We sell automation components through a web shop to small machine builders, who fit them without our help. They ask for a small two-jaw pneumatic parallel gripper that doesn't drop its work when the air fails.

1. Volume is 10,000 a year. It is a mid-priced product: cost matters, but a gripper that fails in a machine costs us more.
2. The jaws move together about the centre, 5 mm each. At 6 bar each jaw grips from outside with at least 96 N.
3. It carries 1 kg, gripped from outside with friction 0.2. If the air fails, the work stays held at rest, at any jaw position and for any length of time.
4. Air is 4 to 8 bar from the customer's 5/2 valve, through two M3 ports on one narrow side, at 5 to 60 °C.
5. With fingers of up to 150 g a jaw, it shuts within 40 ms, opens within 60 ms, and runs 3 cycles a second for millions of cycles.
6. At rest each jaw bears 150 N along its length and 8 N m about each axis.
7. A jaw's free play is 0.02 mm at most in any direction.
8. It stays within 60 x 25 x 90 mm and 210 g.
9. It mounts by two M4 threads, 25 mm apart, in the base and in both broad faces, 7.5 mm from the base, with 7 H8 sleeve seats. Each jaw's outer face takes a finger on two M4 threads 11 mm apart, with 7 H8 seats and a 3 H8 hole between.
10. Customers' T-slot magnetic switches report both end positions. Their slot has a 5.5 mm mouth, is 6.5 mm wide inside and 4.5 mm deep.
11. It travels by parcel, with nothing loose and nothing to adjust. The mechanism is covered against stray chips, and our bench can reseal returned units.
12. The maker has a general metal shop with machining, sheet work and finishing, and regular suppliers of castings, forgings, profiles, mouldings, sintered parts, springs and standard parts.

**Design reasoning**

**Force from a small bore**

The grip sets the size. I need 96 N at each jaw at 6 bar, and I expect seals, pivots and a plain jaw guide to take about a third of what the air gives. So the mechanism must offer about 145 N a jaw before friction.

One piston with its axis along the gripper's height leaves the thickness free for a decent bore. With a 16 mm bore and a 4.97 mm rod, the annulus is 182 mm², which gives 109 N at 6 bar. A step-up of 2.7 makes that 109 x 2.7 / 2 = 147 N a jaw. The price is stroke: 5 mm of jaw needs 13.5 mm of piston. A 12 mm bore with the same step-up fails. It gives 56 N, and even with 17 N of help from a spring, (56 + 17) x 2.7 / 2 x 2/3 is only 66 N.

For the step-up I compare a wedge with bell-crank levers. A wedge of 2.7 to 1 has a slope of 20 degrees. At friction 0.15 its sliding face passes on tan 20.3 / tan 28.8, or two thirds of the force, before seals and guide take anything. A lever on a 2.5 mm pin loses about 4% at its pivot. I take two levers with arms of 14.3 and 5.3 mm, at right angles. The round tip of the long arm runs between the flanges of a spool on the rod, and the round head of the short arm stands in a cross slot under the jaw. The levers swing 28 degrees to each side of the middle. Both contacts push square to their faces, so both working arms shrink by the same cosine and the ratio stays 2.7 over the whole stroke. The common spool keeps the jaws centred.

**Keeping hold without air**

A check valve could trap the pressure, but any leak ends the grip, and the brief asks for any length of time. A compression spring needs no air. It stands round the rod and pushes the piston down, which shuts the jaws. I choose 1.0 mm wire, 11.7 mm outside, 8 active coils and 43 mm free length, for a rate of 1.04 N/mm. It is 12.8 mm long with the jaws open and 26.3 mm shut, so it pushes with 31 N and 17 N. At 31 N the wire sees about 970 MPa, so the spring is shot peened and preset.

The spring costs height. From the base I stack 2 mm of floor, 13.5 of stroke, 2.25 of piston hub, 1 of ledge and crown, and 12.8 of spring: 31.55 mm to the cylinder's cap. To keep the stack that short, the piston is a cup with the spring inside, turned from 6061-T6 so that its crown can be 0.9 mm thick. An acetal ring guides it. A ring magnet of 15.5 x 7 x 2 mm hangs under the crown for the switches. Empty strokes end on the piston, its rim on the cap and its hub on the floor. The levers then have to stop the jaws and their fingers.

**Getting the piston past the jaw guide**

I can bore the cylinder from the base and plug it, or from the jaw end and cap it. A plug would take height and crowd the mounting holes in the base. From the jaw end the base stays closed, but the bore cuts through the guide and leaves each jaw 14 mm of rib. The jaw's foot is 21.5 mm long, so it covers that whole rib, open and shut. The bore widens from 16 to 16.6 and 17.2 mm, with a cone at each step, so that the O-rings don't scrape on duct and slot edges on the way in.

The acetal cap carries the rod's seal and guides the rod. A 1 mm plate of 301 spring steel holds it down. At 8 bar the air lifts the cap with 158 N and the spring with 31 N, so two M3 screws share 189 N.

**Pieces and processes**

The housing is cylinder, guide and mount in one. A die casting risks pores that leak and takes hard anodising badly. A 6061 extrusion is sound, brings both switch slots with it, and lets the magnet's field through. It is sawn, milled and hard anodised. The cylinder walls are about 3 mm thick at the broad faces.

The jaws are 420 stainless. The post with its foot would waste much bar at 20,000 a year, so they are investment cast, milled, hardened at the foot and ground. The levers are laser cut from 5 mm wear plate of 450 HB. It arrives hard, so no heat treatment distorts them; one set-up on the mill reams the pivot and finishes the outline. At 8 bar with the spring, the rod pulls with 177 N, or 88 N a lever and 239 N at its head. The 2.35 mm waist then sees about 120 MPa in bending. I estimate 260 MPa in the hollow beside the hub, and 470 MPa there when fingers of 150 g stop after a 32 ms stroke; both are still to be tested.

The rod is turned from 420 and hardened where it seals and drives. A polyamide band and two snap-on polyamide covers close the mechanism. Two covers are needed because their tabs reach into the jaws' grooves, so each has to slide on from its own side. Pins, O-rings, guide ring, magnet and screws are bought. There is no cable inside; air reaches the bore through 1.5 mm drillings from the two ports.

**Assembly and the repair bench**

Cap, plate, spring and piston go onto the rod first, and an M2.5 screw cages the spring between piston and spool. This cartridge drops into the bore, and two screws beside the spool hold it. The band follows. Air at the lower port then holds the piston up, each jaw slides in carrying its lever, and a pin is pressed through both cheeks. The rear cover snaps on, then the front one. For resealing, the covers come off, air holds the piston up again, the pins are driven out, and the jaws slide out with their levers. With the air off and the two screws out, the cartridge lifts out, its spring still caged. To change the rod's seal, the piston's screw, set in thread locker, has to be undone too. I count the covers as expendable there.

**What the brief gets**

- Volume and cost: the processes suit 10,000 a year; not costed, which has to be done before release.
- Stroke: met, 5.0 mm nominal a jaw.
- Grip from outside: (109 + 17) x 1.35 x 0.66 gives 112 N at the weakest place, fully shut. The friction share is an estimate, so to be tested.
- Carrying 1 kg with air: at 4 bar I estimate 80 N a jaw, and 2 x 0.2 x 80 N is 32 N, or 3.3 times the weight; to be tested with the grip.
- Holding 1 kg without air: missed by a little at fully shut, where 2 x 0.2 x 23.5 N holds 0.96 kg. With the spring at its nominal force, 1 kg is just held once the work stops each jaw 0.3 mm short of shut; the spring's scatter is to be tested. There is no reserve for a moving arm. The spring must push with 37 N fully shut, to hold twice the weight: 2 x 9.81 / (0.4 x 1.35) is 36.3 N. Its wire and length have to be worked out within the 10 mm of height and the 22 g left, so that 4 bar still opens the jaws, and with its fatigue and its relaxation at 60 °C counted in.
- Air supply: two M3 ports, met. At 4 bar, 80 N opens the jaws against 31 N of spring and an estimated 15 N of friction; the temperature range is to be tested.
- Speed and life: to be tested. Shutting in 32 ms means 0.42 m/s at the piston. Unthrottled, the piston could land at an estimated 1.1 m/s, too hard for the 2 mm floor over millions of empty strokes. As drawn, it needs exhaust throttles, set to 0.42 m/s for shutting and 0.27 m/s for opening, which takes 50 ms, with fingers of 150 g and never above 0.6 m/s.
- 150 N along a jaw: met. Spread evenly, it is 3.4 MPa on 44 mm² of rib; at the open jaw's outer face it also tips the jaw, which makes about 21 MPa at the rib's end, where 6061-T6 yields at about 240 MPa, and about 130 MPa in the jaw's lip, where even soft 420 bears about 345 MPa.
- 8 N m: to be tested. I estimate 75 MPa on the ribs and 560 MPa in the jaw's hardened lip.
- Free play: 0.01 mm vertically and sideways is met in the guide, but only because each jaw's grooves and flanks are ground to suit the ribs and the slot of its own anodised housing. Flanks ground to one size for every slot would leave 0.035 mm sideways. Along the travel the need is missed, at 0.05 mm from three fits in each lever. I ask the buyer whether the 0.05 mm may stand, since gripping takes it up; matched levers would cost more. The jaw also rocks in its 11 mm high slot. At the finger's 3 H8 hole that makes about 0.03 mm sideways, a miss, and adds about 0.02 mm along the travel. A closer fit or a taller guide has to be worked out.
- Size and mass: met, 53.8 x 22 x 80 mm with the jaws open, and 188 g, against 60 x 25 x 90 mm and 210 g.
- Mounting, finger and switch-slot sizes: nominal sizes met as given; the H8 seats are to be gauged. The threads in the base have only about 4 mm before they run into the cross holes, so the screws' length and torque have to be worked out for the instructions.
- Switching: to be tested. Steel screws in the base weaken the field at the shut end, where I expect little reserve.
- Parcel and covering: nothing in it is loose, but the customer has to set the throttles, so "nothing to adjust" is missed. Each port needs a fixed throttle instead. That slows the incoming air too, so a test with the stronger spring must show whether any bore keeps both times and stays under 0.6 m/s from 4 to 8 bar. A drop test is to be done. The covers keep coarse chips out; the guide isn't sealed, so fine dust gets in.
- Resealing: possible as described; to be tried on the bench.

Two more trade-offs come with the spring. Work gripped from inside is let go when the air fails, and the inside grip at 6 bar is only about 80 to 92 N. So this gripper is sold for outside grip only, and the shop page and the instructions say so.

**Still the weak spring**

The model that follows has neither the stronger spring nor the fixed throttles yet. Both hold up its release, and so do the costing, the jaws' rocking, the open tests and the buyer's answer on the 0.05 mm.

design.py (build123d, millimetres) builds the pieces and their assembly, and ends with product, the parts list, where each made piece names the folder of its shop programs. Its other words: bodies: what moves as one, the first standing still; joins: how the copies of a body hold; joints: a tree, each at 0 in the pose drawn; flexible: thin and springy; stops: copies that meet at the end of a range; loops: pins that close a linkage; springs: their two ends; order: each copy with the way it comes from, and how far; show: about six seconds of the product at work; stands: false if it is held, hung or bolted down; mounted: what a wall, door or bench holds; along: threaded on before the wire is fixed; yearly: how many are made in a year; spec: the ratings, loads, sizes and flows of such a product; drives: what moves each axis; tools: tool points with their payload; tolerances: datums, sizes and fits that matter, by piece.

FILE: design.py
"""Two-jaw pneumatic parallel gripper, size 16: double-acting, with a spring that shuts the jaws and keeps the grip when the air fails."""
import math

from build123d import *


# Body outline, shared by housing, band and covers
WIDTH, THICK = 47.0, 22.0
ARCH = 0.9  # rise of the narrow faces
CORNER_R = 0.3
HEIGHT = 80.0
SHOULDER_Z = 38.0
BAND_H = 3.0
COVER_H = 19.0
COVER_Z = SHOULDER_Z + BAND_H
LEAD_IN = 0.3

# The housing is drawn and cut before its hard anodising
COAT = 0.025  # what the coat takes from a bore or slot
FOR_COAT = COAT + 0.01  # seats and bores are cut so much over size, and finish in the middle of H8

SWITCH_MOUTH, SWITCH_W = 5.5, 6.5
SWITCH_LIP, SWITCH_DEEP = 1.1, 4.5

MOUNT_PITCH, MOUNT_Z = 25.0, 7.5
M4, M4_CORE, M4_SINK = 4.0, 3.3, 4.4
SEAT_D, SEAT_DEEP, SEAT_EDGE = 7.0, 1.6, 0.15
CROSS_THREAD = 8.5  # from each broad face
BASE_THREAD, BASE_DRILL = 7.5, 9.0

# Air ports, M3: the lower one opens the jaws, the upper one shuts them
PORT_Y, PORT_ZS = -7.0, (11.0, 29.0)
M3, M3_CORE, M3_SINK = 3.0, 2.5, 3.3
SPOT_W, SPOT_DEEP = 7.0, 0.8  # sealing faces, which run out toward the front
PORT_X = SPOT_DEEP - WIDTH / 2
PORT_THREAD, PORT_DRILL = 5.5, 7.5
DUCT_D, DUCT_LONG = 1.5, 19.4  # drilling from port to bore
DRILL_POINT = 140

# Cylinder
BORE, STROKE = 16.0, 13.5
FLOOR_Z = 2.0
MOUTH_D, STEP_Z = 16.6, 28.2  # takes the cap; the upper duct opens into it, where the piston's seal passes without touching
ENTRY_D = 17.2  # through the head, so that the cap's seal clears the edges of the slots
SEAL_LEAD, SEAL_LEAD_ANGLE = 0.25, 30
AIRWAY_D, AIRWAY_DEEP = 12.0, 0.5  # scallop that takes the lower duct's air past the guide ring and under the piston
AIRWAY_Z, AIRWAY_H = FLOOR_Z + 0.4, 9.5
AIRWAY_ANGLE = math.degrees(math.atan2(PORT_Y, -math.sqrt((BORE / 2) ** 2 - PORT_Y**2)))
AIRWAY_OFFSET = (BORE - AIRWAY_D) / 2 + AIRWAY_DEEP

JAW_STROKE = 5.0
PIVOT_X, PIVOT_Z = 17.0, 45.4
LONG_ARM = 14.3
SHORT_ARM = LONG_ARM * JAW_STROKE / STROKE
SWING = math.degrees(math.asin(STROKE / 2 / LONG_ARM))
LEVER_T, HUB_D, LEVER_R = 5.0, 5.0, 1.6
LONG_NECK, NOSE = 1.4, 1.05  # the tip ends so far past its centre, clear of the spool's neck
SPOOL_GAP, NOTCH_W = 3.5, 4.0  # what the lever's tip and head run in
TIP_PLAY, KNOB_PLAY, PIVOT_PLAY = 0.03, 0.02, 0.02
TIP_D, KNOB_D = SPOOL_GAP - TIP_PLAY, NOTCH_W - KNOB_PLAY
PIN_D, PIN_LONG = 2.5, 16.0
PIN_SEAT_D, LEVER_BORE = PIN_D - 0.02, PIN_D + PIVOT_PLAY

# Jaws
OPEN_GAP = 27.8
POST_W, GUIDE_W = 13.0, 10.0
GUIDE_PLAY = COAT + 0.01  # each jaw's grooves and flanks are ground to suit the ribs and the slot of its anodised housing
JAW_T = GUIDE_W + COAT - GUIDE_PLAY
JAW_X, JAW_Z = OPEN_GAP / 2 + POST_W, 47.7
JAW_H = HEIGHT - JAW_Z
FOOT_H, FOOT_R = 11.2, 1.0
FOOT_LONG = 21.5
TOE_BACK, RELIEF_H, SOLE_LONG = 1.6, 4.3, 10.5  # the toe leans clear of the spool; the slope behind it follows the lever's long arm
GROOVE_Z, GROOVE_W, WEB_T = 6.3, 3.7, 5.8
GROOVE_R, GROOVE_EDGE, GROOVE_FLARE = 0.3, 0.15, 0.4
JAW_EDGE = 0.25
NOTCH_X = PIVOT_X + JAW_STROKE / 2 - JAW_X
RUNOUT_Z, RUNOUT_W, RUNOUT_H = 3.8, NOTCH_W + 0.2, 3.0  # the notch ends wider than its ground walls, so that no ledge is left
FLARE_W, FLARE_H = 2.0, 1.9
FINGER_Z, FINGER_PITCH = 22.5, 11.0  # finger face: two M4 with 7 H8 seats, a 3 H8 hole between
DOWEL_D, DOWEL_SINK = 3.0, 3.3

# Head of the housing: the two guide cheeks inside the cover
HEAD_W, HEAD_T, HEAD_R, HEAD_Z = 43.8, 19.2, 1.4, 59.0
CHANNEL_W = LEVER_T + 0.5  # room for the thickest plate
CHANNEL_X, CHANNEL_FLARE = WIDTH / 2 - SWITCH_DEEP, 0.45  # where it opens into the switch slots, and its lead-in there
T_SLOT_W, T_SLOT_BAND = GUIDE_W + COAT, 0.02  # finishes at 10 after the coat, for 0.01 of side play; the tolerance is that of each wall
RIB_GAP = WEB_T + 2 * GROOVE_R + 0.1
RIB_Z, RIB_H = JAW_Z + GROOVE_Z + GUIDE_PLAY / 2, GROOVE_W - GUIDE_PLAY
GUIDE_FLOOR_Z = JAW_Z - 0.3
LATCH_DEEP, LATCH_H = 1.1, 3.4  # grooves for the rear cover's latches

# Band and covers
WALL, FIT, DRAFT = 1.3, 0.1, 0.6
TOP_WALL = 0.9
TONGUE_W = SWITCH_W - 0.5
MOULD_R = 0.35  # inside corners of the mouldings
JAW_GAP = 0.3
COVER_R = 0.4
SEAM_Y, SEAM = 7.3, 0.1
BRIDGE_W, BRIDGE_LONG, BRIDGE_R = 11.5, 15.0, 2.0
LINE_W, LINE_DEEP = 0.25, 0.15  # moulded lines: round the bridge's root, and up the end faces above the seam
PEG_D, PEG_LONG = PIN_D - 0.4, 1.3  # stand in the mouths of the pin holes
BARB, BARB_LONG, BARB_H = 0.6, 2.0, 3.0
LATCH_T = 0.9
GATE_POCKET_W, GATE_POCKET_DEEP = 5.0, 0.6  # in the band, under each cover's gate
GATE_LIP, GATE_RAMP = 0.4, 25  # the lip hides the pocket, and the vestige slides down the ramp behind it

# Seals: the two that slide are squeezed by an eighth, the cap's by a fifth
CORD, GLAND_DEEP, GLAND_W = 1.5, 1.3, 1.75
CAP_CORD, CAP_GLAND_DEEP, CAP_GLAND_W = 1.0, 0.78, 1.3
PISTON_SEAL_D, CAP_SEAL_D = 13.0, 15.0
ROD_BORE = 5.0
ROD_D = ROD_BORE - 0.03

# Spring of EN 10270-1 DH wire, shot peened and preset. It stands round the rod, between the cap and the floor of the piston's cup
SPRING_D, WIRE, COILS, SPRING_FREE = 11.7, 1.0, 8.0, 43.0
SPRING_BORE, SPRING_PLAY = SPRING_D - 2 * WIRE, 0.4

# Cap, and the plate that holds it in. The plate's ears are screwed down in a recess of the levers' channel.
PLATE_Z, PLATE_T, PLATE_D, PLATE_HOLE = 34.45, 1.0, ENTRY_D - 0.2, 5.6
SCREW_PITCH, RECESS_W = 23.0, 6.2
EAR_W, EAR_HOLE, EAR_R = RECESS_W - 0.3, 3.4, 0.6
SCREW_LONG, SCREW_HEAD_D, SCREW_HEAD_H, KEY_FLATS, KEY_DEEP = 6.0, 5.5, 3.0, 2.5, 1.65  # ISO 4762 M3 x 6
SCREW_THREAD, SCREW_DRILL = 6.0, 7.5
CAP_D, CAP_WALL, CAP_LAND = MOUTH_D - 0.02, 1.15, 0.9
CAP_H = CAP_WALL + GLAND_W
CAP_Z = PLATE_Z - CAP_H
CAP_LIP = 0.2  # a cone that lies over the mouth's lead-in and keeps the cap from sinking
CAP_ROOT_D, ROD_GLAND_D = MOUTH_D + FOR_COAT - 2 * CAP_GLAND_DEEP, ROD_BORE + 2 * GLAND_DEEP
BOSS_D, BOSS_H = SPRING_BORE - SPRING_PLAY, 1.75  # lengthens the rod's guide, and centres the spring

# Piston, measured from the magnet's seat. Its hub stops on the bore's floor, and its rim on the cap.
MAGNET_D, MAGNET_HOLE, MAGNET_T = 15.5, 7.0, 2.0
LEDGE_D, LEDGE_H = MAGNET_HOLE + 1, 0.1  # the magnet's seat holds it clear of the crown, which flexes at the stops
PISTON_HUB_D, PISTON_HUB_H = MAGNET_HOLE - 0.1, MAGNET_T + 0.25  # stands proud of the magnet
PISTON_Z = FLOOR_Z + STROKE + PISTON_HUB_H
PISTON_D = BORE - 0.2
PISTON_H = CAP_Z - PISTON_Z
CROWN_T, LAND_EDGE = 0.9, 0.2
CUP_D, CUP_Z = SPRING_D + SPRING_PLAY, LEDGE_H + CROWN_T
SPRING_Z, SPRING_FITTED = PISTON_Z + CUP_Z, PISTON_H - CUP_Z
RIM_D, RIM_Z = 14.5, STEP_Z - PISTON_Z  # set back from the upper duct
VENT_D, VENT_Z = DUCT_D, (RIM_Z + PISTON_H) / 2  # lets the air into the cup while the rim lies on the cap
GLAND_Z, GLAND_ROOT_D = RIM_Z - 1.7, BORE + FOR_COAT - 2 * GLAND_DEEP
RING_D, RING_ROOT_D, RING_H, RING_SLIT = BORE - 0.05, 14.0, 2.5, 1.0
RING_Z, RING_GROOVE_W = LEDGE_H + 2.2, RING_H + 0.15

# The piston's screw, at 0.5 N m, draws the crown metal to metal against the rod's end, which a pilot centres
M2_5, M2_5_CORE, M2_5_SINK, M2_5_HOLE, M2_5_PITCH = 2.5, 2.05, 2.75, 2.9, 0.45
BUTTON_LONG, BUTTON_D, BUTTON_H, BUTTON_KEY, BUTTON_KEY_DEEP = 6.0, 4.7, 1.4, 1.5, 1.0  # ISO 7380 M2.5 x 6
BUTTON_SEAT_D, BUTTON_SEAT_DEEP = 5.0, 1.6  # sinks the head into the hub
PILOT_DEEP = 0.85
ROD_Z = SPRING_Z - PILOT_DEEP

# Rod, measured from its lower end
ROD_THREAD, ROD_DRILL = 6.0, 7.5
ROD_LEAD = 0.25
SPOOL_D, NECK_D, LOW_FLANGE, TOP_FLANGE = 10.6, 3.0, 1.2, 2.0
SPOOL_LOW = PIVOT_Z + STROKE / 2 - SPOOL_GAP / 2 - ROD_Z
SPOOL_HIGH = SPOOL_LOW + SPOOL_GAP
SPOOL_UNDER, SPOOL_TOP = SPOOL_LOW - LOW_FLANGE, SPOOL_HIGH + TOP_FLANGE
ROD_EDGE, ROD_R = 0.2, 0.5
DRIVER_W, DRIVER_DEEP = 1.5, 0.8  # a screwdriver holds the rod against the piston's screw

UP = (Align.CENTER, Align.CENTER, Align.MIN)
DOWN = (Align.CENTER, Align.CENTER, Align.MAX)
SLOPE = math.tan(math.radians(DRAFT))
LEAD_SLOPE = math.tan(math.radians(SEAL_LEAD_ANGLE))


def body_outline(corner=CORNER_R):
    """Flat broad faces and arched narrow ones."""
    x, y = WIDTH / 2 - ARCH, THICK / 2
    with BuildSketch() as outline:
        with BuildLine():
            ThreePointArc((x, -y), (WIDTH / 2, 0), (x, y))
            Line((x, y), (-x, y))
            ThreePointArc((-x, y), (-WIDTH / 2, 0), (-x, -y))
            Line((-x, -y), (x, -y))
        make_face()
        fillet(outline.vertices(), corner)
    return outline.sketch


def housing_section():
    """The extruded profile, with its two switch slots."""
    with BuildSketch() as section:
        add(body_outline())
        with PolarLocations(WIDTH / 2 - (SWITCH_LIP + SWITCH_DEEP) / 2, 2):
            RectangleRounded(SWITCH_DEEP - SWITCH_LIP, SWITCH_W, CORNER_R, mode=Mode.SUBTRACT)
        with PolarLocations(WIDTH / 2, 2):
            Rectangle(SWITCH_DEEP, SWITCH_MOUTH, mode=Mode.SUBTRACT)
    return section.sketch


def round_corners(sketch, radius, *places):
    """Rounds the sketch's corners at these places."""
    fillet([sketch.vertices().sort_by_distance(place)[0] for place in places], radius)


def point_of(d):
    """Length of a drill's point."""
    return d / 2 / math.tan(math.radians(DRILL_POINT / 2))


def round_tool(*steps):
    """A body of revolution through (diameter, depth) steps; it goes down from z = 0."""
    outline = [(d / 2, -depth) for d, depth in steps]
    closing = [(0, z) for r, z in (outline[-1], outline[0]) if r]
    with BuildPart() as tool:
        with BuildSketch(Plane.XZ):
            Polygon(*outline, *closing, align=None)
        revolve(axis=Axis.Z)
    return tool.part


def sunk(d, sink, depth=0.0):
    """Steps of a hole's 90 degree countersink."""
    return [(sink, depth), (d, depth + (sink - d) / 2)]


def sleeve_seat(d, thread):
    """Steps of a centring sleeve's seat and the M4 thread under it."""
    return [*sunk(d, d + 2 * SEAT_EDGE), (d, SEAT_DEEP), *sunk(M4, M4_SINK, SEAT_DEEP), (M4, thread)]


def seal_lead(d, depth):
    """Steps of the cone that leads an O-ring into a bore."""
    return [(d + 2 * SEAL_LEAD, depth), (d, depth + SEAL_LEAD / LEAD_SLOPE)]


def make_housing():
    with BuildPart() as housing:
        extrude(housing_section(), HEAD_Z)

        # Head, set back for band and covers
        with BuildPart(mode=Mode.INTERSECT) as stepped:
            with BuildSketch():
                RectangleRounded(HEAD_W, HEAD_T, HEAD_R)
            extrude(amount=HEAD_Z)
            chamfer(stepped.edges().group_by(Axis.Z)[-1], LEAD_IN)
            Box(2 * WIDTH, 2 * THICK, SHOULDER_Z, align=UP)

        # T-slot for the jaws, and the levers' channel under it
        with BuildSketch(Plane.YZ):
            with Locations((0, GUIDE_FLOOR_Z)):
                Rectangle(T_SLOT_W, HEAD_Z, align=(Align.CENTER, Align.MIN))
            with Locations((0, RIB_Z + RIB_H / 2)), GridLocations((T_SLOT_W + RIB_GAP) / 2, 0, 2, 1):
                Rectangle((T_SLOT_W - RIB_GAP) / 2, RIB_H, mode=Mode.SUBTRACT)
        extrude(amount=WIDTH, both=True, mode=Mode.SUBTRACT)
        with BuildSketch(Plane.XY.offset(SHOULDER_Z)):
            Rectangle(WIDTH, CHANNEL_W)
            with PolarLocations(CHANNEL_X, 2):
                Polygon((-CHANNEL_FLARE, -CHANNEL_W / 2), (CHANNEL_FLARE, -CHANNEL_W / 2 - CHANNEL_FLARE),
                        (CHANNEL_FLARE, CHANNEL_W / 2 + CHANNEL_FLARE), (-CHANNEL_FLARE, CHANNEL_W / 2), align=None)
        extrude(amount=HEAD_Z, mode=Mode.SUBTRACT)

        # Recess and threads for the cap plate
        with BuildSketch(Plane.XY.offset(PLATE_Z)):
            SlotCenterToCenter(SCREW_PITCH, RECESS_W)
        extrude(amount=HEAD_Z, mode=Mode.SUBTRACT)
        with Locations((0, 0, PLATE_Z)), GridLocations(SCREW_PITCH, 0, 2, 1):
            add(round_tool(*sunk(M3, M3_SINK), (M3, SCREW_THREAD), (M3_CORE, SCREW_THREAD), (M3_CORE, SCREW_DRILL), (0, SCREW_DRILL + point_of(M3_CORE))), mode=Mode.SUBTRACT)

        # Blind bore: entry, mouth and cylinder 16 H8
        plate, step, floor = (HEAD_Z - z for z in (PLATE_Z, STEP_Z, FLOOR_Z))
        entry, mouth, bore = (d + FOR_COAT for d in (ENTRY_D, MOUTH_D, BORE))
        with Locations((0, 0, HEAD_Z)):
            add(round_tool(*sunk(entry, entry + 2 * LEAD_IN), (entry, plate), *seal_lead(mouth, plate), (mouth, step),
                           *seal_lead(bore, step), (bore, floor)), mode=Mode.SUBTRACT)
        with Locations((0, 0, AIRWAY_Z)), PolarLocations(AIRWAY_OFFSET, 1, AIRWAY_ANGLE):
            Cylinder(AIRWAY_D / 2, AIRWAY_H, align=UP, mode=Mode.SUBTRACT)

        # Mounting holes and pin holes, from both broad faces
        for side in (-1, 1):
            with Locations(Plane((0, side * THICK / 2, MOUNT_Z), (1, 0, 0), (0, side, 0))), GridLocations(MOUNT_PITCH, 0, 2, 1):
                add(round_tool(*sleeve_seat(SEAT_D + FOR_COAT, CROSS_THREAD), (M4_CORE, CROSS_THREAD), (M4_CORE, THICK / 2)), mode=Mode.SUBTRACT)
            with Locations(Plane((0, side * HEAD_T / 2, PIVOT_Z), (1, 0, 0), (0, side, 0))), GridLocations(2 * PIVOT_X, 0, 2, 1):
                add(round_tool(*sunk(PIN_SEAT_D, PIN_SEAT_D + 2 * LEAD_IN), (PIN_SEAT_D, HEAD_T / 2)), mode=Mode.SUBTRACT)

        # Mounting holes in the base
        with Locations(Plane((0, 0, 0), (1, 0, 0), (0, 0, -1))), GridLocations(MOUNT_PITCH, 0, 2, 1):
            add(round_tool(*sleeve_seat(SEAT_D + FOR_COAT, BASE_THREAD), (M4_CORE, BASE_THREAD), (M4_CORE, BASE_DRILL), (0, BASE_DRILL + point_of(M4_CORE))), mode=Mode.SUBTRACT)

        # Ports and their ducts
        with BuildSketch(Plane.YZ.offset(PORT_X)):
            with Locations(*[(PORT_Y - SPOT_W / 2, z) for z in PORT_ZS]):
                SlotCenterToCenter(SPOT_W, SPOT_W)
        extrude(amount=-SPOT_DEEP, mode=Mode.SUBTRACT)
        port = round_tool(*sunk(M3, M3_SINK), (M3, PORT_THREAD), (M3_CORE, PORT_THREAD), (M3_CORE, PORT_DRILL),
                          (DUCT_D, PORT_DRILL + point_of(M3_CORE - DUCT_D)), (DUCT_D, DUCT_LONG), (0, DUCT_LONG + point_of(DUCT_D)))
        with Locations(*[Plane((PORT_X, PORT_Y, z), (0, 0, 1), (-1, 0, 0)) for z in PORT_ZS]):
            add(port, mode=Mode.SUBTRACT)

        # Latch grooves across the ends of the rear cheek
        with Locations((0, THICK / 2, COVER_Z)), GridLocations(HEAD_W, 0, 2, 1):
            Box(2 * LATCH_DEEP, THICK, LATCH_H, align=UP, mode=Mode.SUBTRACT)
    return housing.part


def jaw_outline():
    """Flank of the jaw. The origin is the lower edge of its outer face."""
    with BuildSketch() as outline:
        Polygon((0, 0), (0, JAW_H), (-POST_W, JAW_H), (-POST_W, FOOT_H), (-FOOT_LONG, FOOT_H), (-FOOT_LONG, GROOVE_Z + GROOVE_W),
                (TOE_BACK - FOOT_LONG, RELIEF_H), (-SOLE_LONG, 0), align=None)
        round_corners(outline, FOOT_R, (-POST_W, FOOT_H))
    return outline.sketch


def notch_outline(stock=0.0):
    """Takes the lever's head: a flared mouth, two ground walls, and the wheel's run-out above them."""
    half = NOTCH_W / 2
    with BuildSketch() as outline:
        with Locations((NOTCH_X, 0)):
            Polygon((-half - 2 * FLARE_W, -FLARE_H), (half + 2 * FLARE_W, -FLARE_H), (half - stock, FLARE_H * (1 + stock / FLARE_W)), (half - stock, RUNOUT_Z),
                    (stock - half, RUNOUT_Z), (stock - half, FLARE_H * (1 + stock / FLARE_W)), align=None)
        with Locations((NOTCH_X, RUNOUT_Z)):
            SlotOverall(RUNOUT_W, RUNOUT_H)
    return outline.sketch


def make_jaw():
    with BuildPart() as jaw:
        extrude(Plane.XZ * jaw_outline(), JAW_T / 2, both=True)
        tip = jaw.faces().sort_by(Axis.Z)[-1].edges().filter_by(Axis.Y)
        chamfer([*tip, *(e for flank in jaw.faces().filter_by(Axis.Y) for e in flank.edges())], JAW_EDGE)

        # Guide grooves with round roots, flared where the ribs go in
        flank, web, low, high = JAW_T / 2, WEB_T / 2, GROOVE_Z, GROOVE_Z + GROOVE_W
        with BuildSketch(Plane.YZ) as groove:
            Polygon((web, low), (flank - GROOVE_EDGE, low), (flank, low - GROOVE_EDGE), (flank, high + GROOVE_EDGE), (flank - GROOVE_EDGE, high), (web, high), align=None)
            fillet(groove.vertices().group_by(Axis.X)[0], GROOVE_R)
            mirror(about=Plane.YZ)
        extrude(amount=-FOOT_LONG, mode=Mode.SUBTRACT)
        for side in (-1, 1):
            with BuildSketch(Plane.XZ.offset(side * (web + GROOVE_R))):
                Polygon((-FOOT_LONG, low - GROOVE_FLARE), (TOE_BACK - FOOT_LONG, low), (TOE_BACK - FOOT_LONG, high), (-FOOT_LONG, high + GROOVE_FLARE), align=None)
            extrude(amount=side * WEB_T, mode=Mode.SUBTRACT)

        # Chamfers on the outer end of the web
        with BuildSketch(Plane.XY.offset(low + GROOVE_R)):
            Polygon((0, web - JAW_EDGE), (0, web), (-JAW_EDGE, web), align=None)
            mirror(about=Plane.XZ)
        extrude(amount=GROOVE_W - 2 * GROOVE_R, dir=(0, 0, 1), mode=Mode.SUBTRACT)

        extrude(Plane.XZ * notch_outline(), JAW_T, both=True, mode=Mode.SUBTRACT)

        # Holes for the user's finger
        with Locations(Plane((0, 0, FINGER_Z), (0, 0, 1), (1, 0, 0))):
            with GridLocations(FINGER_PITCH, 0, 2, 1):
                add(round_tool(*sleeve_seat(SEAT_D, POST_W - (M4_SINK - M4) / 2), (M4_SINK, POST_W)), mode=Mode.SUBTRACT)
            add(round_tool(*sunk(DOWEL_D, DOWEL_SINK), (DOWEL_D, POST_W - (DOWEL_SINK - DOWEL_D) / 2), (DOWEL_SINK, POST_W)), mode=Mode.SUBTRACT)
    return jaw.part


def lever_outline():
    """Bell crank about its pivot: the tip lies toward -x, the head toward +y. Two hollows that touch hub and head form its waist."""
    to_hub, to_knob = HUB_D / 2 + LEVER_R, KNOB_D / 2 + LEVER_R
    y = (to_hub**2 - to_knob**2 + SHORT_ARM**2) / (2 * SHORT_ARM)
    x = math.sqrt(to_hub**2 - y**2)
    tip, knob = (-LONG_ARM, 0), (0, SHORT_ARM)
    with BuildSketch() as outline:
        Polygon((-LONG_ARM, -LONG_NECK / 2), (0, -HUB_D / 2), (0, 0), (x, y), knob, (-x, y), (-x, y - LEVER_R), (-LONG_ARM, LONG_NECK / 2), align=None)
        with Locations((x, y), (-x, y)):
            Circle(LEVER_R, mode=Mode.SUBTRACT)
        for centre, d in ((tip, TIP_D), (knob, KNOB_D), ((0, 0), HUB_D)):
            with Locations(centre):
                Circle(d / 2)
        round_corners(outline, LEVER_R, (TIP_D / 2 - LONG_ARM, LONG_NECK / 2), (TIP_D / 2 - LONG_ARM, -LONG_NECK / 2), (-HUB_D / 4, -HUB_D / 2))
        Circle(LONG_ARM + NOSE, mode=Mode.INTERSECT)
    return outline.sketch


def make_lever():
    with BuildPart() as lever:
        extrude(lever_outline(), LEVER_T / 2, both=True)
        with Locations((0, 0, LEVER_T / 2)):
            add(round_tool(*sunk(LEVER_BORE, LEVER_BORE + 2 * LEAD_IN), (LEVER_BORE, LEVER_T)), mode=Mode.SUBTRACT)
    return lever.part


def make_rod():
    """From below: the thread for the piston's screw, sealed shank, and the spool that drives the levers."""
    shank, spool, neck = ROD_D / 2, SPOOL_D / 2, NECK_D / 2
    with BuildPart() as rod:
        with BuildSketch(Plane.XZ) as section:
            Polygon((0, 0), (shank - ROD_LEAD, 0), (shank, ROD_LEAD / LEAD_SLOPE), (shank, SPOOL_UNDER), (spool, SPOOL_UNDER),
                    (spool, SPOOL_LOW), (neck, SPOOL_LOW), (neck, SPOOL_HIGH), (spool, SPOOL_HIGH), (spool, SPOOL_TOP), (0, SPOOL_TOP), align=None)
            round_corners(section, ROD_R, (shank, SPOOL_UNDER), (neck, SPOOL_LOW), (neck, SPOOL_HIGH))
            chamfer(section.vertices().group_by(Axis.X)[-1], ROD_EDGE)
        revolve(axis=Axis.Z)
        with Locations(rod.faces().sort_by(Axis.Z)[-1]):
            Box(DRIVER_W, 2 * SPOOL_D, DRIVER_DEEP, align=DOWN, mode=Mode.SUBTRACT)
        with Locations(Plane((0, 0, 0), (1, 0, 0), (0, 0, -1))):
            add(round_tool(*sunk(M2_5, M2_5_SINK), (M2_5, ROD_THREAD), (M2_5_CORE, ROD_THREAD), (M2_5_CORE, ROD_DRILL), (0, ROD_DRILL + point_of(M2_5_CORE))), mode=Mode.SUBTRACT)
    return rod.part


def make_piston():
    """A cup under the spring: a hub and a ledge for the magnet below, the guide ring's groove near the crown, the seal's gland near the rim."""
    hub, ledge, skirt, rim, cup = PISTON_HUB_D / 2, LEDGE_D / 2, PISTON_D / 2, RIM_D / 2, CUP_D / 2
    with BuildPart() as piston:
        with BuildSketch(Plane.XZ) as section:
            Polygon((0, -PISTON_HUB_H), (hub, -PISTON_HUB_H), (hub, 0), (ledge, 0), (ledge, LEDGE_H), (skirt, LEDGE_H), (skirt, RIM_Z), (rim, RIM_Z), (rim, PISTON_H),
                    (cup + LEAD_IN, PISTON_H), (cup, PISTON_H - LEAD_IN), (cup, CUP_Z), (0, CUP_Z), align=None)
            corners = (hub, -PISTON_HUB_H), (skirt, LEDGE_H), (skirt, RIM_Z), (rim, PISTON_H)
            chamfer([section.vertices().sort_by_distance(corner)[0] for corner in corners], LAND_EDGE)
            for root, z, wide in ((GLAND_ROOT_D, GLAND_Z, GLAND_W), (RING_ROOT_D, RING_Z, RING_GROOVE_W)):
                with Locations((root / 2, z)):
                    Rectangle(BORE, wide, align=(Align.MIN, Align.CENTER), mode=Mode.SUBTRACT)
        revolve(axis=Axis.Z)

        # The rod's pilot, the screw's hole and its counterbore
        through = CUP_Z + PISTON_HUB_H
        with Locations((0, 0, CUP_Z)):
            add(round_tool((ROD_BORE, 0), (ROD_BORE, PILOT_DEEP), (M2_5_HOLE, PILOT_DEEP), (M2_5_HOLE, through - BUTTON_SEAT_DEEP),
                           (BUTTON_SEAT_D, through - BUTTON_SEAT_DEEP), (BUTTON_SEAT_D, through)), mode=Mode.SUBTRACT)

        # Air holes across the rim
        with Locations(Plane.XZ.shift_origin((0, 0, VENT_Z))):
            Cylinder(VENT_D / 2, PISTON_D, mode=Mode.SUBTRACT)
    return piston.part


def make_cap():
    """Shuts the cylinder, guides the rod and seats the spring. The gland of the rod's seal is open to the plate above."""
    boss, rim = BOSS_D / 2, CAP_D / 2
    with BuildPart() as cap:
        with BuildSketch(Plane.XZ) as section:
            Polygon((0, -BOSS_H), (boss, -BOSS_H), (boss, 0), (rim, 0), (rim, CAP_H - CAP_LIP / LEAD_SLOPE), (rim + CAP_LIP, CAP_H), (0, CAP_H), align=None)
            chamfer([section.vertices().sort_by_distance(corner)[0] for corner in ((boss, -BOSS_H), (rim, 0))], LAND_EDGE)
            round_corners(section, LAND_EDGE, (boss, 0))
            with Locations((CAP_ROOT_D / 2, CAP_LAND)):
                Rectangle(BORE, CAP_GLAND_W, align=Align.MIN, mode=Mode.SUBTRACT)
        revolve(axis=Axis.Z)
        with Locations((0, 0, CAP_H)):
            add(round_tool(*sunk(ROD_GLAND_D, ROD_GLAND_D + 2 * LAND_EDGE), (ROD_GLAND_D, GLAND_W),
                           *sunk(ROD_BORE, ROD_BORE + LAND_EDGE, GLAND_W), (ROD_BORE, CAP_H + BOSS_H)), mode=Mode.SUBTRACT)
    return cap.part


def make_ring(outside, inside, high):
    with BuildPart() as ring:
        Cylinder(outside / 2, high, align=UP)
        Hole(inside / 2)
    return ring.part


def plate_outline():
    with BuildSketch() as outline:
        Circle(PLATE_D / 2)
        SlotCenterToCenter(SCREW_PITCH, EAR_W)
        fillet(outline.vertices().filter_by(lambda v: abs(v.X) < PLATE_D / 2), EAR_R)
    return outline.sketch


def make_cap_plate():
    with BuildPart() as plate:
        extrude(plate_outline(), PLATE_T)
        Hole(PLATE_HOLE / 2)
        with GridLocations(SCREW_PITCH, 0, 2, 1):
            Hole(EAR_HOLE / 2)
    return plate.part


def make_guide_ring():
    """Slit, so that it opens over the piston's skirt."""
    with BuildPart() as ring:
        Cylinder(RING_D / 2, RING_H)
        Hole(RING_ROOT_D / 2)
        Box(RING_SLIT, RING_D, RING_H, align=(Align.CENTER, Align.MIN, Align.CENTER), mode=Mode.SUBTRACT)
    return ring.part


def make_spring():
    """The room that the coils take with the jaws open."""
    return make_ring(SPRING_D, SPRING_BORE, SPRING_FITTED)


def gate_pockets():
    """One in the middle of each long side, on the inner edge of the band's top face."""
    with BuildPart() as pockets:
        with BuildSketch(Plane.XY.offset(BAND_H)):
            with GridLocations(0, HEAD_T + 2 * FIT, 1, 2):
                RectangleRounded(GATE_POCKET_W, 2 * (WALL - GATE_LIP), 2 * MOULD_R)
        extrude(amount=-GATE_POCKET_DEEP, taper=GATE_RAMP)
    return pockets.part


def make_band():
    """Lies on the housing's shoulder; its tongues shut the ends of the switch slots, and its pockets take the vestiges of the covers' gates."""
    with BuildPart() as band:
        extrude(body_outline(), BAND_H)
        with BuildSketch():
            RectangleRounded(HEAD_W + 2 * FIT, HEAD_T + 2 * FIT, HEAD_R + FIT)
        extrude(amount=BAND_H, mode=Mode.SUBTRACT)
        with BuildSketch():
            with PolarLocations(WIDTH / 2 - SWITCH_DEEP + 2 * FIT, 2):
                RectangleRounded(SWITCH_DEEP - SWITCH_LIP, TONGUE_W, 2 * CORNER_R, align=(Align.MIN, Align.CENTER))
        extrude(amount=WALL)
        add(gate_pockets(), mode=Mode.SUBTRACT)
    return band.part


def cover_skin(side):
    """Outside of the front (-1) or rear (1) cover, from the band's top face. The top has draft toward that side."""
    with BuildPart() as skin:
        extrude(body_outline(COVER_R + FIT), 2 * COVER_H)
        split(bisect_by=Plane((0, side * (GUIDE_W / 2 + JAW_GAP), COVER_H), (1, 0, 0), (0, side * SLOPE, 1)), keep=Keep.BOTTOM)
        fillet(skin.faces().sort_by(Axis.Z)[-1].edges(), COVER_R)

        # A fine step carries the seam on up the rear cover's end faces, and runs out in their arch
        if side > 0:
            y = SEAM_Y + SEAM
            x = WIDTH / 2 - ARCH * (2 * y / THICK) ** 2 - LINE_DEEP
            with BuildSketch():
                Polygon((x, y), (WIDTH, y), (WIDTH, THICK), (x - SLOPE * (THICK - y), THICK), align=None)
                mirror(about=Plane.YZ)
            extrude(amount=2 * COVER_H, dir=(0, 0, 1), mode=Mode.SUBTRACT)
    return skin.part


def cover_room(side, deep=THICK):
    """The drafted room inside the front (-1) or rear (1) cover."""
    x, y, z = HEAD_W / 2 + FIT, side * (HEAD_T / 2 + FIT), COVER_H - TOP_WALL
    far, grow = y - side * deep, SLOPE * deep
    with BuildPart() as room:
        with BuildSketch(Plane.XY.offset(-COVER_H)) as plan:
            Polygon((-x, y), (x, y), (x + grow, far), (-x - grow, far), align=None)
            fillet(plan.vertices().filter_by(lambda v: abs(v.Y - y) < 1e-6), 2 * MOULD_R)
        extrude(amount=2 * COVER_H, dir=(0, 0, 1))
        with BuildSketch(Plane.YZ):
            Polygon((y, -COVER_H), (y, z), (far, z + grow), (far, -COVER_H), align=None)
        extrude(amount=WIDTH, both=True, mode=Mode.INTERSECT)
        ceiling = room.faces().sort_by(Axis.Z)[-1]
        fillet(ceiling.edges().sort_by(Axis.Y, reverse=side > 0)[:-1], MOULD_R)
    return room.part


def cover_shell(side):
    """The front (-1) or rear (1) part of the skin. Each has a tab in the jaws' grooves; the front one runs on under the jaws."""
    opening, tab = side * (GUIDE_W / 2 + JAW_GAP), side * (WEB_T / 2 + JAW_GAP)
    sill, low = JAW_Z - COVER_Z - JAW_GAP, JAW_Z - COVER_Z + GROOVE_Z + JAW_GAP
    high = low + GROOVE_W - 2 * JAW_GAP
    seam, drop = (SEAM_Y + SEAM, 0) if side > 0 else (SEAM_Y, SLOPE * (SEAM_Y - opening))
    with BuildPart() as shell:
        add(cover_skin(side))
        with BuildSketch(Plane.YZ) as section:
            Polygon((side * THICK, 0), (seam, 0), (seam, sill - drop), (opening, sill), (opening, low), (tab, low), (tab, high), (opening, high),
                    (opening, 2 * COVER_H), (side * THICK, 2 * COVER_H), align=None)
            fillet(section.vertices().filter_by(lambda v: abs(v.X - tab) < 1e-6), CORNER_R)
        extrude(amount=WIDTH, both=True, mode=Mode.INTERSECT)
    return shell.part


def bridge_outline(grow=0.0):
    with BuildSketch() as outline:
        RectangleRounded(BRIDGE_W + 2 * grow, BRIDGE_LONG + 2 * grow, BRIDGE_R + grow)
    return outline.sketch


def cover_pegs(side):
    with BuildPart() as pegs:
        with Locations(Plane((0, side * (HEAD_T / 2 + FIT), PIVOT_Z - COVER_Z), (1, 0, 0), (0, side, 0))), GridLocations(2 * PIVOT_X, 0, 2, 1):
            add(round_tool((PEG_D, 0), (PEG_D, PEG_LONG - LEAD_IN), (PEG_D - 2 * LEAD_IN, PEG_LONG)))
    return pegs.part


def make_front_cover():
    """Front wall, the end walls under the jaws, and the bridge. It slides on from the front."""
    with BuildPart() as cover:
        add(cover_shell(-1))
        extrude(Plane.XY.offset(COVER_H) * bridge_outline(), -WALL)
        add(cover_room(-1), mode=Mode.SUBTRACT)
        with BuildSketch(Plane.XY.offset(COVER_H)):
            add(bridge_outline(LINE_W))
            add(bridge_outline(), mode=Mode.SUBTRACT)
        extrude(amount=LINE_DEEP, both=True, mode=Mode.SUBTRACT)
        add(cover_pegs(-1))

        # Barbs that drop into the switch slots
        catch = FIT - SWITCH_W / 2
        with BuildSketch():
            Polygon((HEAD_W / 2 + FIT - BARB, catch), (HEAD_W / 2 + BARB, catch), (HEAD_W / 2 + BARB, catch + BARB_LONG), (HEAD_W / 2 + FIT - BARB, catch + LEAD_IN), align=None)
            mirror(about=Plane.YZ)
        extrude(amount=BARB_H)
    return cover.part


def make_rear_cover():
    """Rear wall with a notch for the bridge, and two latches that hook round the rear cheek."""
    with BuildPart() as cover:
        add(cover_shell(1))
        add(cover_room(1), mode=Mode.SUBTRACT)
        extrude(Plane.XY.offset(COVER_H) * bridge_outline(LINE_W), 2 * WALL, both=True, mode=Mode.SUBTRACT)
        add(cover_pegs(1))

        # Latches
        inside, root, catch = HEAD_W / 2 - LATCH_DEEP + FIT, HEAD_T / 2 + 2 * FIT, SWITCH_W / 2 - FIT
        with BuildPart():
            with BuildSketch():
                Polygon((inside, root), (inside, catch), (inside - BARB, catch), (inside - BARB, catch - LEAD_IN), (inside + LEAD_IN, catch - BARB_LONG),
                        (inside + LATCH_T, catch - BARB_LONG), (HEAD_W / 2 + FIT, SEAM_Y + SEAM), (HEAD_W / 2 + 2 * FIT, SEAM_Y + SEAM), (HEAD_W / 2 + 2 * FIT, root), align=None)
                mirror(about=Plane.YZ)
            extrude(amount=BARB_H, dir=(0, 0, 1))
            with BuildSketch(Plane.YZ):
                Polygon((root, 0), (root, BARB_H), (0, BARB_H - SLOPE * root), (0, 0), align=None)
            extrude(amount=WIDTH, both=True, mode=Mode.INTERSECT)
    return cover.part


def make_o_ring(bore, cord=CORD):
    with BuildPart() as ring:
        Torus((bore + cord) / 2, cord / 2)
    return ring.part


def make_button_screw():
    with BuildPart() as screw:
        Cylinder(BUTTON_D / 2, BUTTON_H, align=UP)
        fillet(screw.edges().sort_by(Axis.Z)[-1], BUTTON_H - LAND_EDGE)
        Cylinder(M2_5 / 2, BUTTON_LONG, align=DOWN)
        chamfer(screw.edges().sort_by(Axis.Z)[0], LEAD_IN)
        with BuildSketch(Plane.XY.offset(BUTTON_H)):
            RegularPolygon(BUTTON_KEY / 2, 6, major_radius=False)
        extrude(amount=-BUTTON_KEY_DEEP, mode=Mode.SUBTRACT)
    return screw.part


def make_pin():
    with BuildPart() as pin:
        Cylinder(PIN_D / 2, PIN_LONG, align=UP)
        chamfer(pin.edges().filter_by(GeomType.CIRCLE), LEAD_IN)
    return pin.part


def make_screw():
    with BuildPart() as screw:
        Cylinder(SCREW_HEAD_D / 2, SCREW_HEAD_H, align=UP)
        Cylinder(M3 / 2, SCREW_LONG, align=DOWN)
        ends = screw.edges().filter_by(GeomType.CIRCLE).sort_by(Axis.Z)
        chamfer([ends[0], ends[-1]], LEAD_IN)
        with BuildSketch(Plane.XY.offset(SCREW_HEAD_H)):
            RegularPolygon(KEY_FLATS / 2, 6, major_radius=False)
        extrude(amount=-KEY_DEEP, mode=Mode.SUBTRACT)
    return screw.part

if __name__ == "__main__":
    jaw, lever, pin, screw = make_jaw(), make_lever(), make_pin(), make_screw()
    sides = (Rot(0, 0, 0), Rot(0, 0, 180))
    assembly = Compound(children=[
        Location() * make_housing(),  # Housing-1
        Pos(0, 0, SHOULDER_Z) * make_band(),  # Band-1
        Pos(0, 0, COVER_Z) * make_front_cover(),  # Front cover-1
        Pos(0, 0, COVER_Z) * make_rear_cover(),  # Rear cover-1
        *[side * Pos(JAW_X, 0, JAW_Z) * jaw for side in sides],  # Jaw
        *[side * Pos(PIVOT_X, 0, PIVOT_Z) * Rot(0, SWING, 0) * Rot(90, 0, 0) * lever for side in sides],  # Lever
        *[side * Pos(PIVOT_X, PIN_LONG / 2, PIVOT_Z) * Rot(90, 0, 0) * pin for side in sides],  # Pivot pin
        Pos(0, 0, ROD_Z) * make_rod(),  # Rod-1
        Pos(0, 0, PISTON_Z) * make_piston(),  # Piston-1
        Pos(0, 0, PISTON_Z + GLAND_Z) * make_o_ring(PISTON_SEAL_D),  # Piston seal-1
        Pos(0, 0, PISTON_Z + RING_Z) * make_guide_ring(),  # Guide ring-1
        Pos(0, 0, PISTON_Z - MAGNET_T) * make_ring(MAGNET_D, MAGNET_HOLE, MAGNET_T),  # Magnet-1
        Pos(0, 0, PISTON_Z - PISTON_HUB_H + BUTTON_SEAT_DEEP) * Rot(180, 0, 0) * make_button_screw(),  # Piston screw-1
        Pos(0, 0, SPRING_Z) * make_spring(),  # Spring-1
        Pos(0, 0, CAP_Z) * make_cap(),  # Cap-1
        Pos(0, 0, CAP_Z + CAP_LAND + CAP_GLAND_W / 2) * make_o_ring(CAP_SEAL_D, CAP_CORD),  # Cap seal-1
        Pos(0, 0, PLATE_Z - GLAND_W / 2) * make_o_ring(ROD_BORE),  # Rod seal-1
        Pos(0, 0, PLATE_Z) * make_cap_plate(),  # Cap plate-1
        *[side * Pos(SCREW_PITCH / 2, 0, PLATE_Z + PLATE_T) * screw for side in sides],  # Plate screw
    ])

TIP_AT = (PIVOT_X - LONG_ARM * math.cos(math.radians(SWING)), PIVOT_Z + STROKE / 2)
KNOB_AT = (PIVOT_X + JAW_STROKE / 2, PIVOT_Z + SHORT_ARM * math.cos(math.radians(SWING)))
HANDS = (("right", 1, 1), ("left", -1, 2))
PULL_PER_BAR = math.pi / 4 * (BORE**2 - ROD_D**2) / 10
FINGER_AT = [OPEN_GAP / 2, 0, JAW_Z + FINGER_Z]
LONG_FINGER = 8000 / 150

product = {
    "name": "Pneumatic parallel gripper, size 16",
    "yearly": 10000,
    "pieces": {
        "Housing": {"folder": "housing", "material": "aluminium 6061-T6", "finish": "anodised aluminium"},
        "Band": {"folder": "band", "material": "PA6", "finish": "#008fd5 plastic"},
        "Front cover": {"folder": "front_cover", "material": "PA6", "finish": "#3a3b39 plastic"},
        "Rear cover": {"folder": "rear_cover", "material": "PA6", "finish": "#3a3b39 plastic"},
        "Jaw": {"folder": "jaw", "material": "stainless steel 420", "finish": "stainless steel"},
        "Lever": {"folder": "lever", "material": "wear steel 450 HB", "finish": "steel"},
        "Rod": {"folder": "rod", "material": "stainless steel 420", "finish": "stainless steel",
                "threads": [{"male": False, "d": M2_5, "pitch": M2_5_PITCH, "from": [0, 0, 0], "to": [0, 0, ROD_THREAD]}]},
        "Piston": {"folder": "piston", "material": "aluminium 6061-T6", "finish": "aluminium"},
        "Cap": {"folder": "cap", "material": "acetal (POM)", "finish": "white plastic"},
        "Cap plate": {"folder": "cap_plate", "material": "stainless spring steel 301", "finish": "stainless steel"},
        "Spring": {"folder": "spring", "material": "spring steel", "finish": "steel"},
        "Pivot pin": {"bought": "hardened dowel pin ISO 8734 2.5 m6 x 16", "material": "bearing steel 100Cr6", "finish": "steel", "grams": 0.6},
        "Piston seal": {"bought": "ORING 13x1.5", "material": "rubber NBR"},
        "Cap seal": {"bought": "ORING 15x1", "material": "rubber NBR"},
        "Rod seal": {"bought": "ORING 5x1.5", "material": "rubber NBR"},
        "Guide ring": {"bought": "slit piston guide ring 16 x 14 x 2.5", "material": "acetal (POM)", "finish": "white plastic", "grams": 0.16, "flexible": True},
        "Magnet": {"bought": "ring magnet 15.5 x 7 x 2, within 0.05, sintered NdFeB N48M, axial, epoxy coated", "material": "magnet", "finish": "dark grey paint", "grams": 2.3},
        "Piston screw": {"bought": "ISO7380 M2.5x6"},
        "Plate screw": {"bought": "ISO4762 M3x6"},
    },
    "bodies": {
        "housing": ["Housing-1"],
        "piston": ["Piston-1", "Rod-1", "Piston seal-1", "Guide ring-1", "Magnet-1", "Piston screw-1"],
        **{f"{hand} lever": [f"Lever-{n}"] for hand, _, n in HANDS},
        **{f"{hand} jaw": [f"Jaw-{n}"] for hand, _, n in HANDS},
    },
    "joins": [["Pivot pin-1", "Housing-1", "press"], ["Pivot pin-2", "Housing-1", "press"],
              # The magnet is bonded to hub and ledge only, with flexible epoxy of about 100 MPa modulus, which lets the aluminium grow when warm
              ["Magnet-1", "Piston-1", "glue"],
              # Anaerobic thread locker holds the piston's screw, and seals the rod's end in its pilot
              ["Rod-1", "Piston-1", "glue"],
              ["Front cover-1", "Housing-1", "snap"], ["Rear cover-1", "Housing-1", "snap"]],
    "joints": [
        # Piston and rod are round, and also free to turn about their axis
        {"name": "piston", "type": "slide", "on": "housing", "moves": "piston", "at": [0, 0, PISTON_Z], "axis": [0, 0, 1], "range": [-STROKE, 0]},
        *[{"name": f"{hand} lever", "type": "hinge", "on": "housing", "moves": f"{hand} lever", "at": [s * PIVOT_X, 0, PIVOT_Z], "axis": [0, s, 0], "range": [-2 * SWING, 0]}
          for hand, s, _ in HANDS],
        *[{"name": f"{hand} jaw", "type": "slide", "on": "housing", "moves": f"{hand} jaw", "at": [s * KNOB_AT[0], 0, RIB_Z + RIB_H / 2], "axis": [s, 0, 0], "range": [-JAW_STROKE, 0]}
          for hand, s, _ in HANDS],
    ],
    "loops": [
        *[{"between": ["piston", f"{hand} lever"], "type": "slot", "at": [s * TIP_AT[0], 0, TIP_AT[1]], "axis": [0, 1, 0], "along": [1, 0, 0]} for hand, s, _ in HANDS],
        *[{"between": [f"{hand} jaw", f"{hand} lever"], "type": "slot", "at": [s * KNOB_AT[0], 0, KNOB_AT[1]], "axis": [0, 1, 0], "along": [0, 0, 1]} for hand, s, _ in HANDS],
    ],
    "stops": [{"joint": "piston", "at": 0, "between": ["Piston-1", "Cap-1"]}, {"joint": "piston", "at": -STROKE, "between": ["Piston-1", "Housing-1"]}],
    "springs": [{"copy": "Spring-1", "from": ["piston", [0, 0, SPRING_Z]], "to": ["housing", [0, 0, CAP_Z]]}],
    # The only supply is air at 4 to 8 bar from a 5/2 valve outside; there is no electric part and no cable.
    # Rated is the air's pull at 6 bar and peak that at 8 bar; its push is a ninth more. The spring adds to the pull and takes from the push,
    # and shuts the jaws when both ports are vented: as drawn, air holds them open. The speed is that of shutting; opening is at 270 mm/s
    "drives": [{"joint": "piston", "by": ["Housing-1", "Piston-1"], "rated": round(6 * PULL_PER_BAR), "peak": round(8 * PULL_PER_BAR), "speed": 420, "brake": False}],
    "tools": [{"on": "Jaw-1", "at": FINGER_AT, "payload_kg": 1.0}],
    "order": [
        {"put": ["Housing-1"]},
        {"group": "cap", "steps": [
            {"put": ["Cap-1"]},
            {"put": ["Cap seal-1"], "from": [0, 0, -1], "travel": 6},
            {"put": ["Rod seal-1"], "from": [0, 0, 1], "travel": 6},
            {"put": ["Cap plate-1"], "from": [0, 0, 1], "travel": 6}]},
        {"group": "piston", "steps": [
            {"put": ["Piston-1"]},
            {"put": ["Piston seal-1"], "from": [0, 0, 1], "travel": 8},
            {"put": ["Guide ring-1"], "from": [0, 0, -1], "travel": 6},
            {"put": ["Magnet-1"], "from": [0, 0, -1], "travel": 6}]},
        # The rod stands on its spool. The piston is pressed onto the spring until the rod is in its pilot, and the screw cages the spring
        {"group": "cartridge", "steps": [
            {"put": ["Rod-1"]},
            {"put": ["@cap"], "from": [0, 0, -1], "travel": 20},
            {"put": ["Spring-1"], "from": [0, 0, -1], "travel": 16},
            {"put": ["@piston"], "from": [0, 0, -1], "travel": 16},
            {"put": ["Piston screw-1"], "from": [0, 0, -1], "travel": 10}]},
        # Pushed right down by the rod, the spool takes plate and cap into the mouth, and the screws draw them home against the spring
        {"put": ["@cartridge"], "from": [0, 0, 1], "travel": 50},
        {"put": ["Plate screw-1", "Plate screw-2"], "from": [0, 0, 1], "travel": 35},
        {"put": ["Band-1"], "from": [0, 0, 1], "travel": 25},
        # Air at the lower port holds the piston on the cap until both pins are in.
        # Jaws down: each lever lies by its weight on its jaw's slope with its head in the notch, and the jaw, held by its post at the open width,
        # carries it into the spool and to within the countersinks of the pin holes
        *[step for hand, s, n in HANDS for step in (
            {"group": f"{hand} finger", "steps": [{"put": [f"Jaw-{n}"]}, {"put": [f"Lever-{n}"], "from": [0, -1, 0], "travel": 12}]},
            {"put": [f"@{hand} finger"], "from": [s, 0, 0], "travel": 25},
            {"put": [f"Pivot pin-{n}"], "from": [0, -s, 0], "travel": 20})],
        {"put": ["Rear cover-1"], "from": [0, 1, 0], "travel": 12},
        {"put": ["Front cover-1"], "from": [0, -1, 0], "travel": 22},
    ],
    "show": [{"move": {"piston": -STROKE}, "seconds": 1.2}, {"move": {"piston": 0}, "seconds": 1.0},
             {"move": {"piston": -STROKE}, "seconds": 1.2}, {"move": {"piston": 0}, "seconds": 1.0},
             {"move": {"piston": -STROKE}, "seconds": 0.8}, {"move": {"piston": 0}, "seconds": 0.8}],
    # The T-slot's walls are finished in the same set-up as the shoulder and the bore
    "tolerances": {"Housing": {"general": "ISO 2768-mK", "datums": [[0, (HEAD_T + THICK) / 4, SHOULDER_Z], [0, 0, (FLOOR_Z + STEP_Z) / 2], [PIVOT_X, -HEAD_T / 3, PIVOT_Z]],
                               "features": [{"at": [x, y, z], "place": T_SLOT_BAND} for x in (-PIVOT_X, PIVOT_X) for y in (-T_SLOT_W / 2, T_SLOT_W / 2)
                                            for z in ((JAW_Z + RIB_Z) / 2, (RIB_Z + RIB_H + HEAD_Z) / 2)]}},
    "stands": False,
    "mounted": ["Housing-1"],
    "spec": {
        "size": [2 * JAW_X, THICK, HEIGHT],
        "grams": 188,
        "mates": [["Housing-1", "M3"], ["Housing-1", "M4"], ["Jaw-1", "M4"], ["Jaw-2", "M4"]],
        "work": [{"drive": "piston", "by": "fluid", "out": f"{hand} jaw", "travel": JAW_STROKE, "newtons": 96, "rated": round(6 * PULL_PER_BAR)} for hand, _, _ in HANDS],
        "loads": [{"in": "Housing-1", "bar": 8},
                  {"on": "Jaw-1", "newtons": 150, "way": [0, 0, 1], "at": FINGER_AT},
                  # 8 N m about x, about y both ways, and about z, each through a long finger
                  *[{"on": "Jaw-2", "newtons": 150, "way": way, "at": [-OPEN_GAP / 2, 0, RIB_Z + LONG_FINGER]} for way in ([0, 1, 0], [1, 0, 0], [-1, 0, 0])],
                  {"on": "Jaw-1", "newtons": 150, "way": [1, 0, 0], "at": [OPEN_GAP / 2, LONG_FINGER, COVER_Z + COVER_H]}],
        # Each port feeds its own side of the piston; the seals keep the two apart
        "flows": [{"of": "air", "bar": 8, "in": [PORT_X + 1, PORT_Y, z], "out": out, "bore": 1}
                  for z, out in zip(PORT_ZS, ([0, PORT_Y, PORT_ZS[0]], [0, -(RIM_D + MOUTH_D) / 4, PISTON_Z + VENT_Z]))],
    },
}
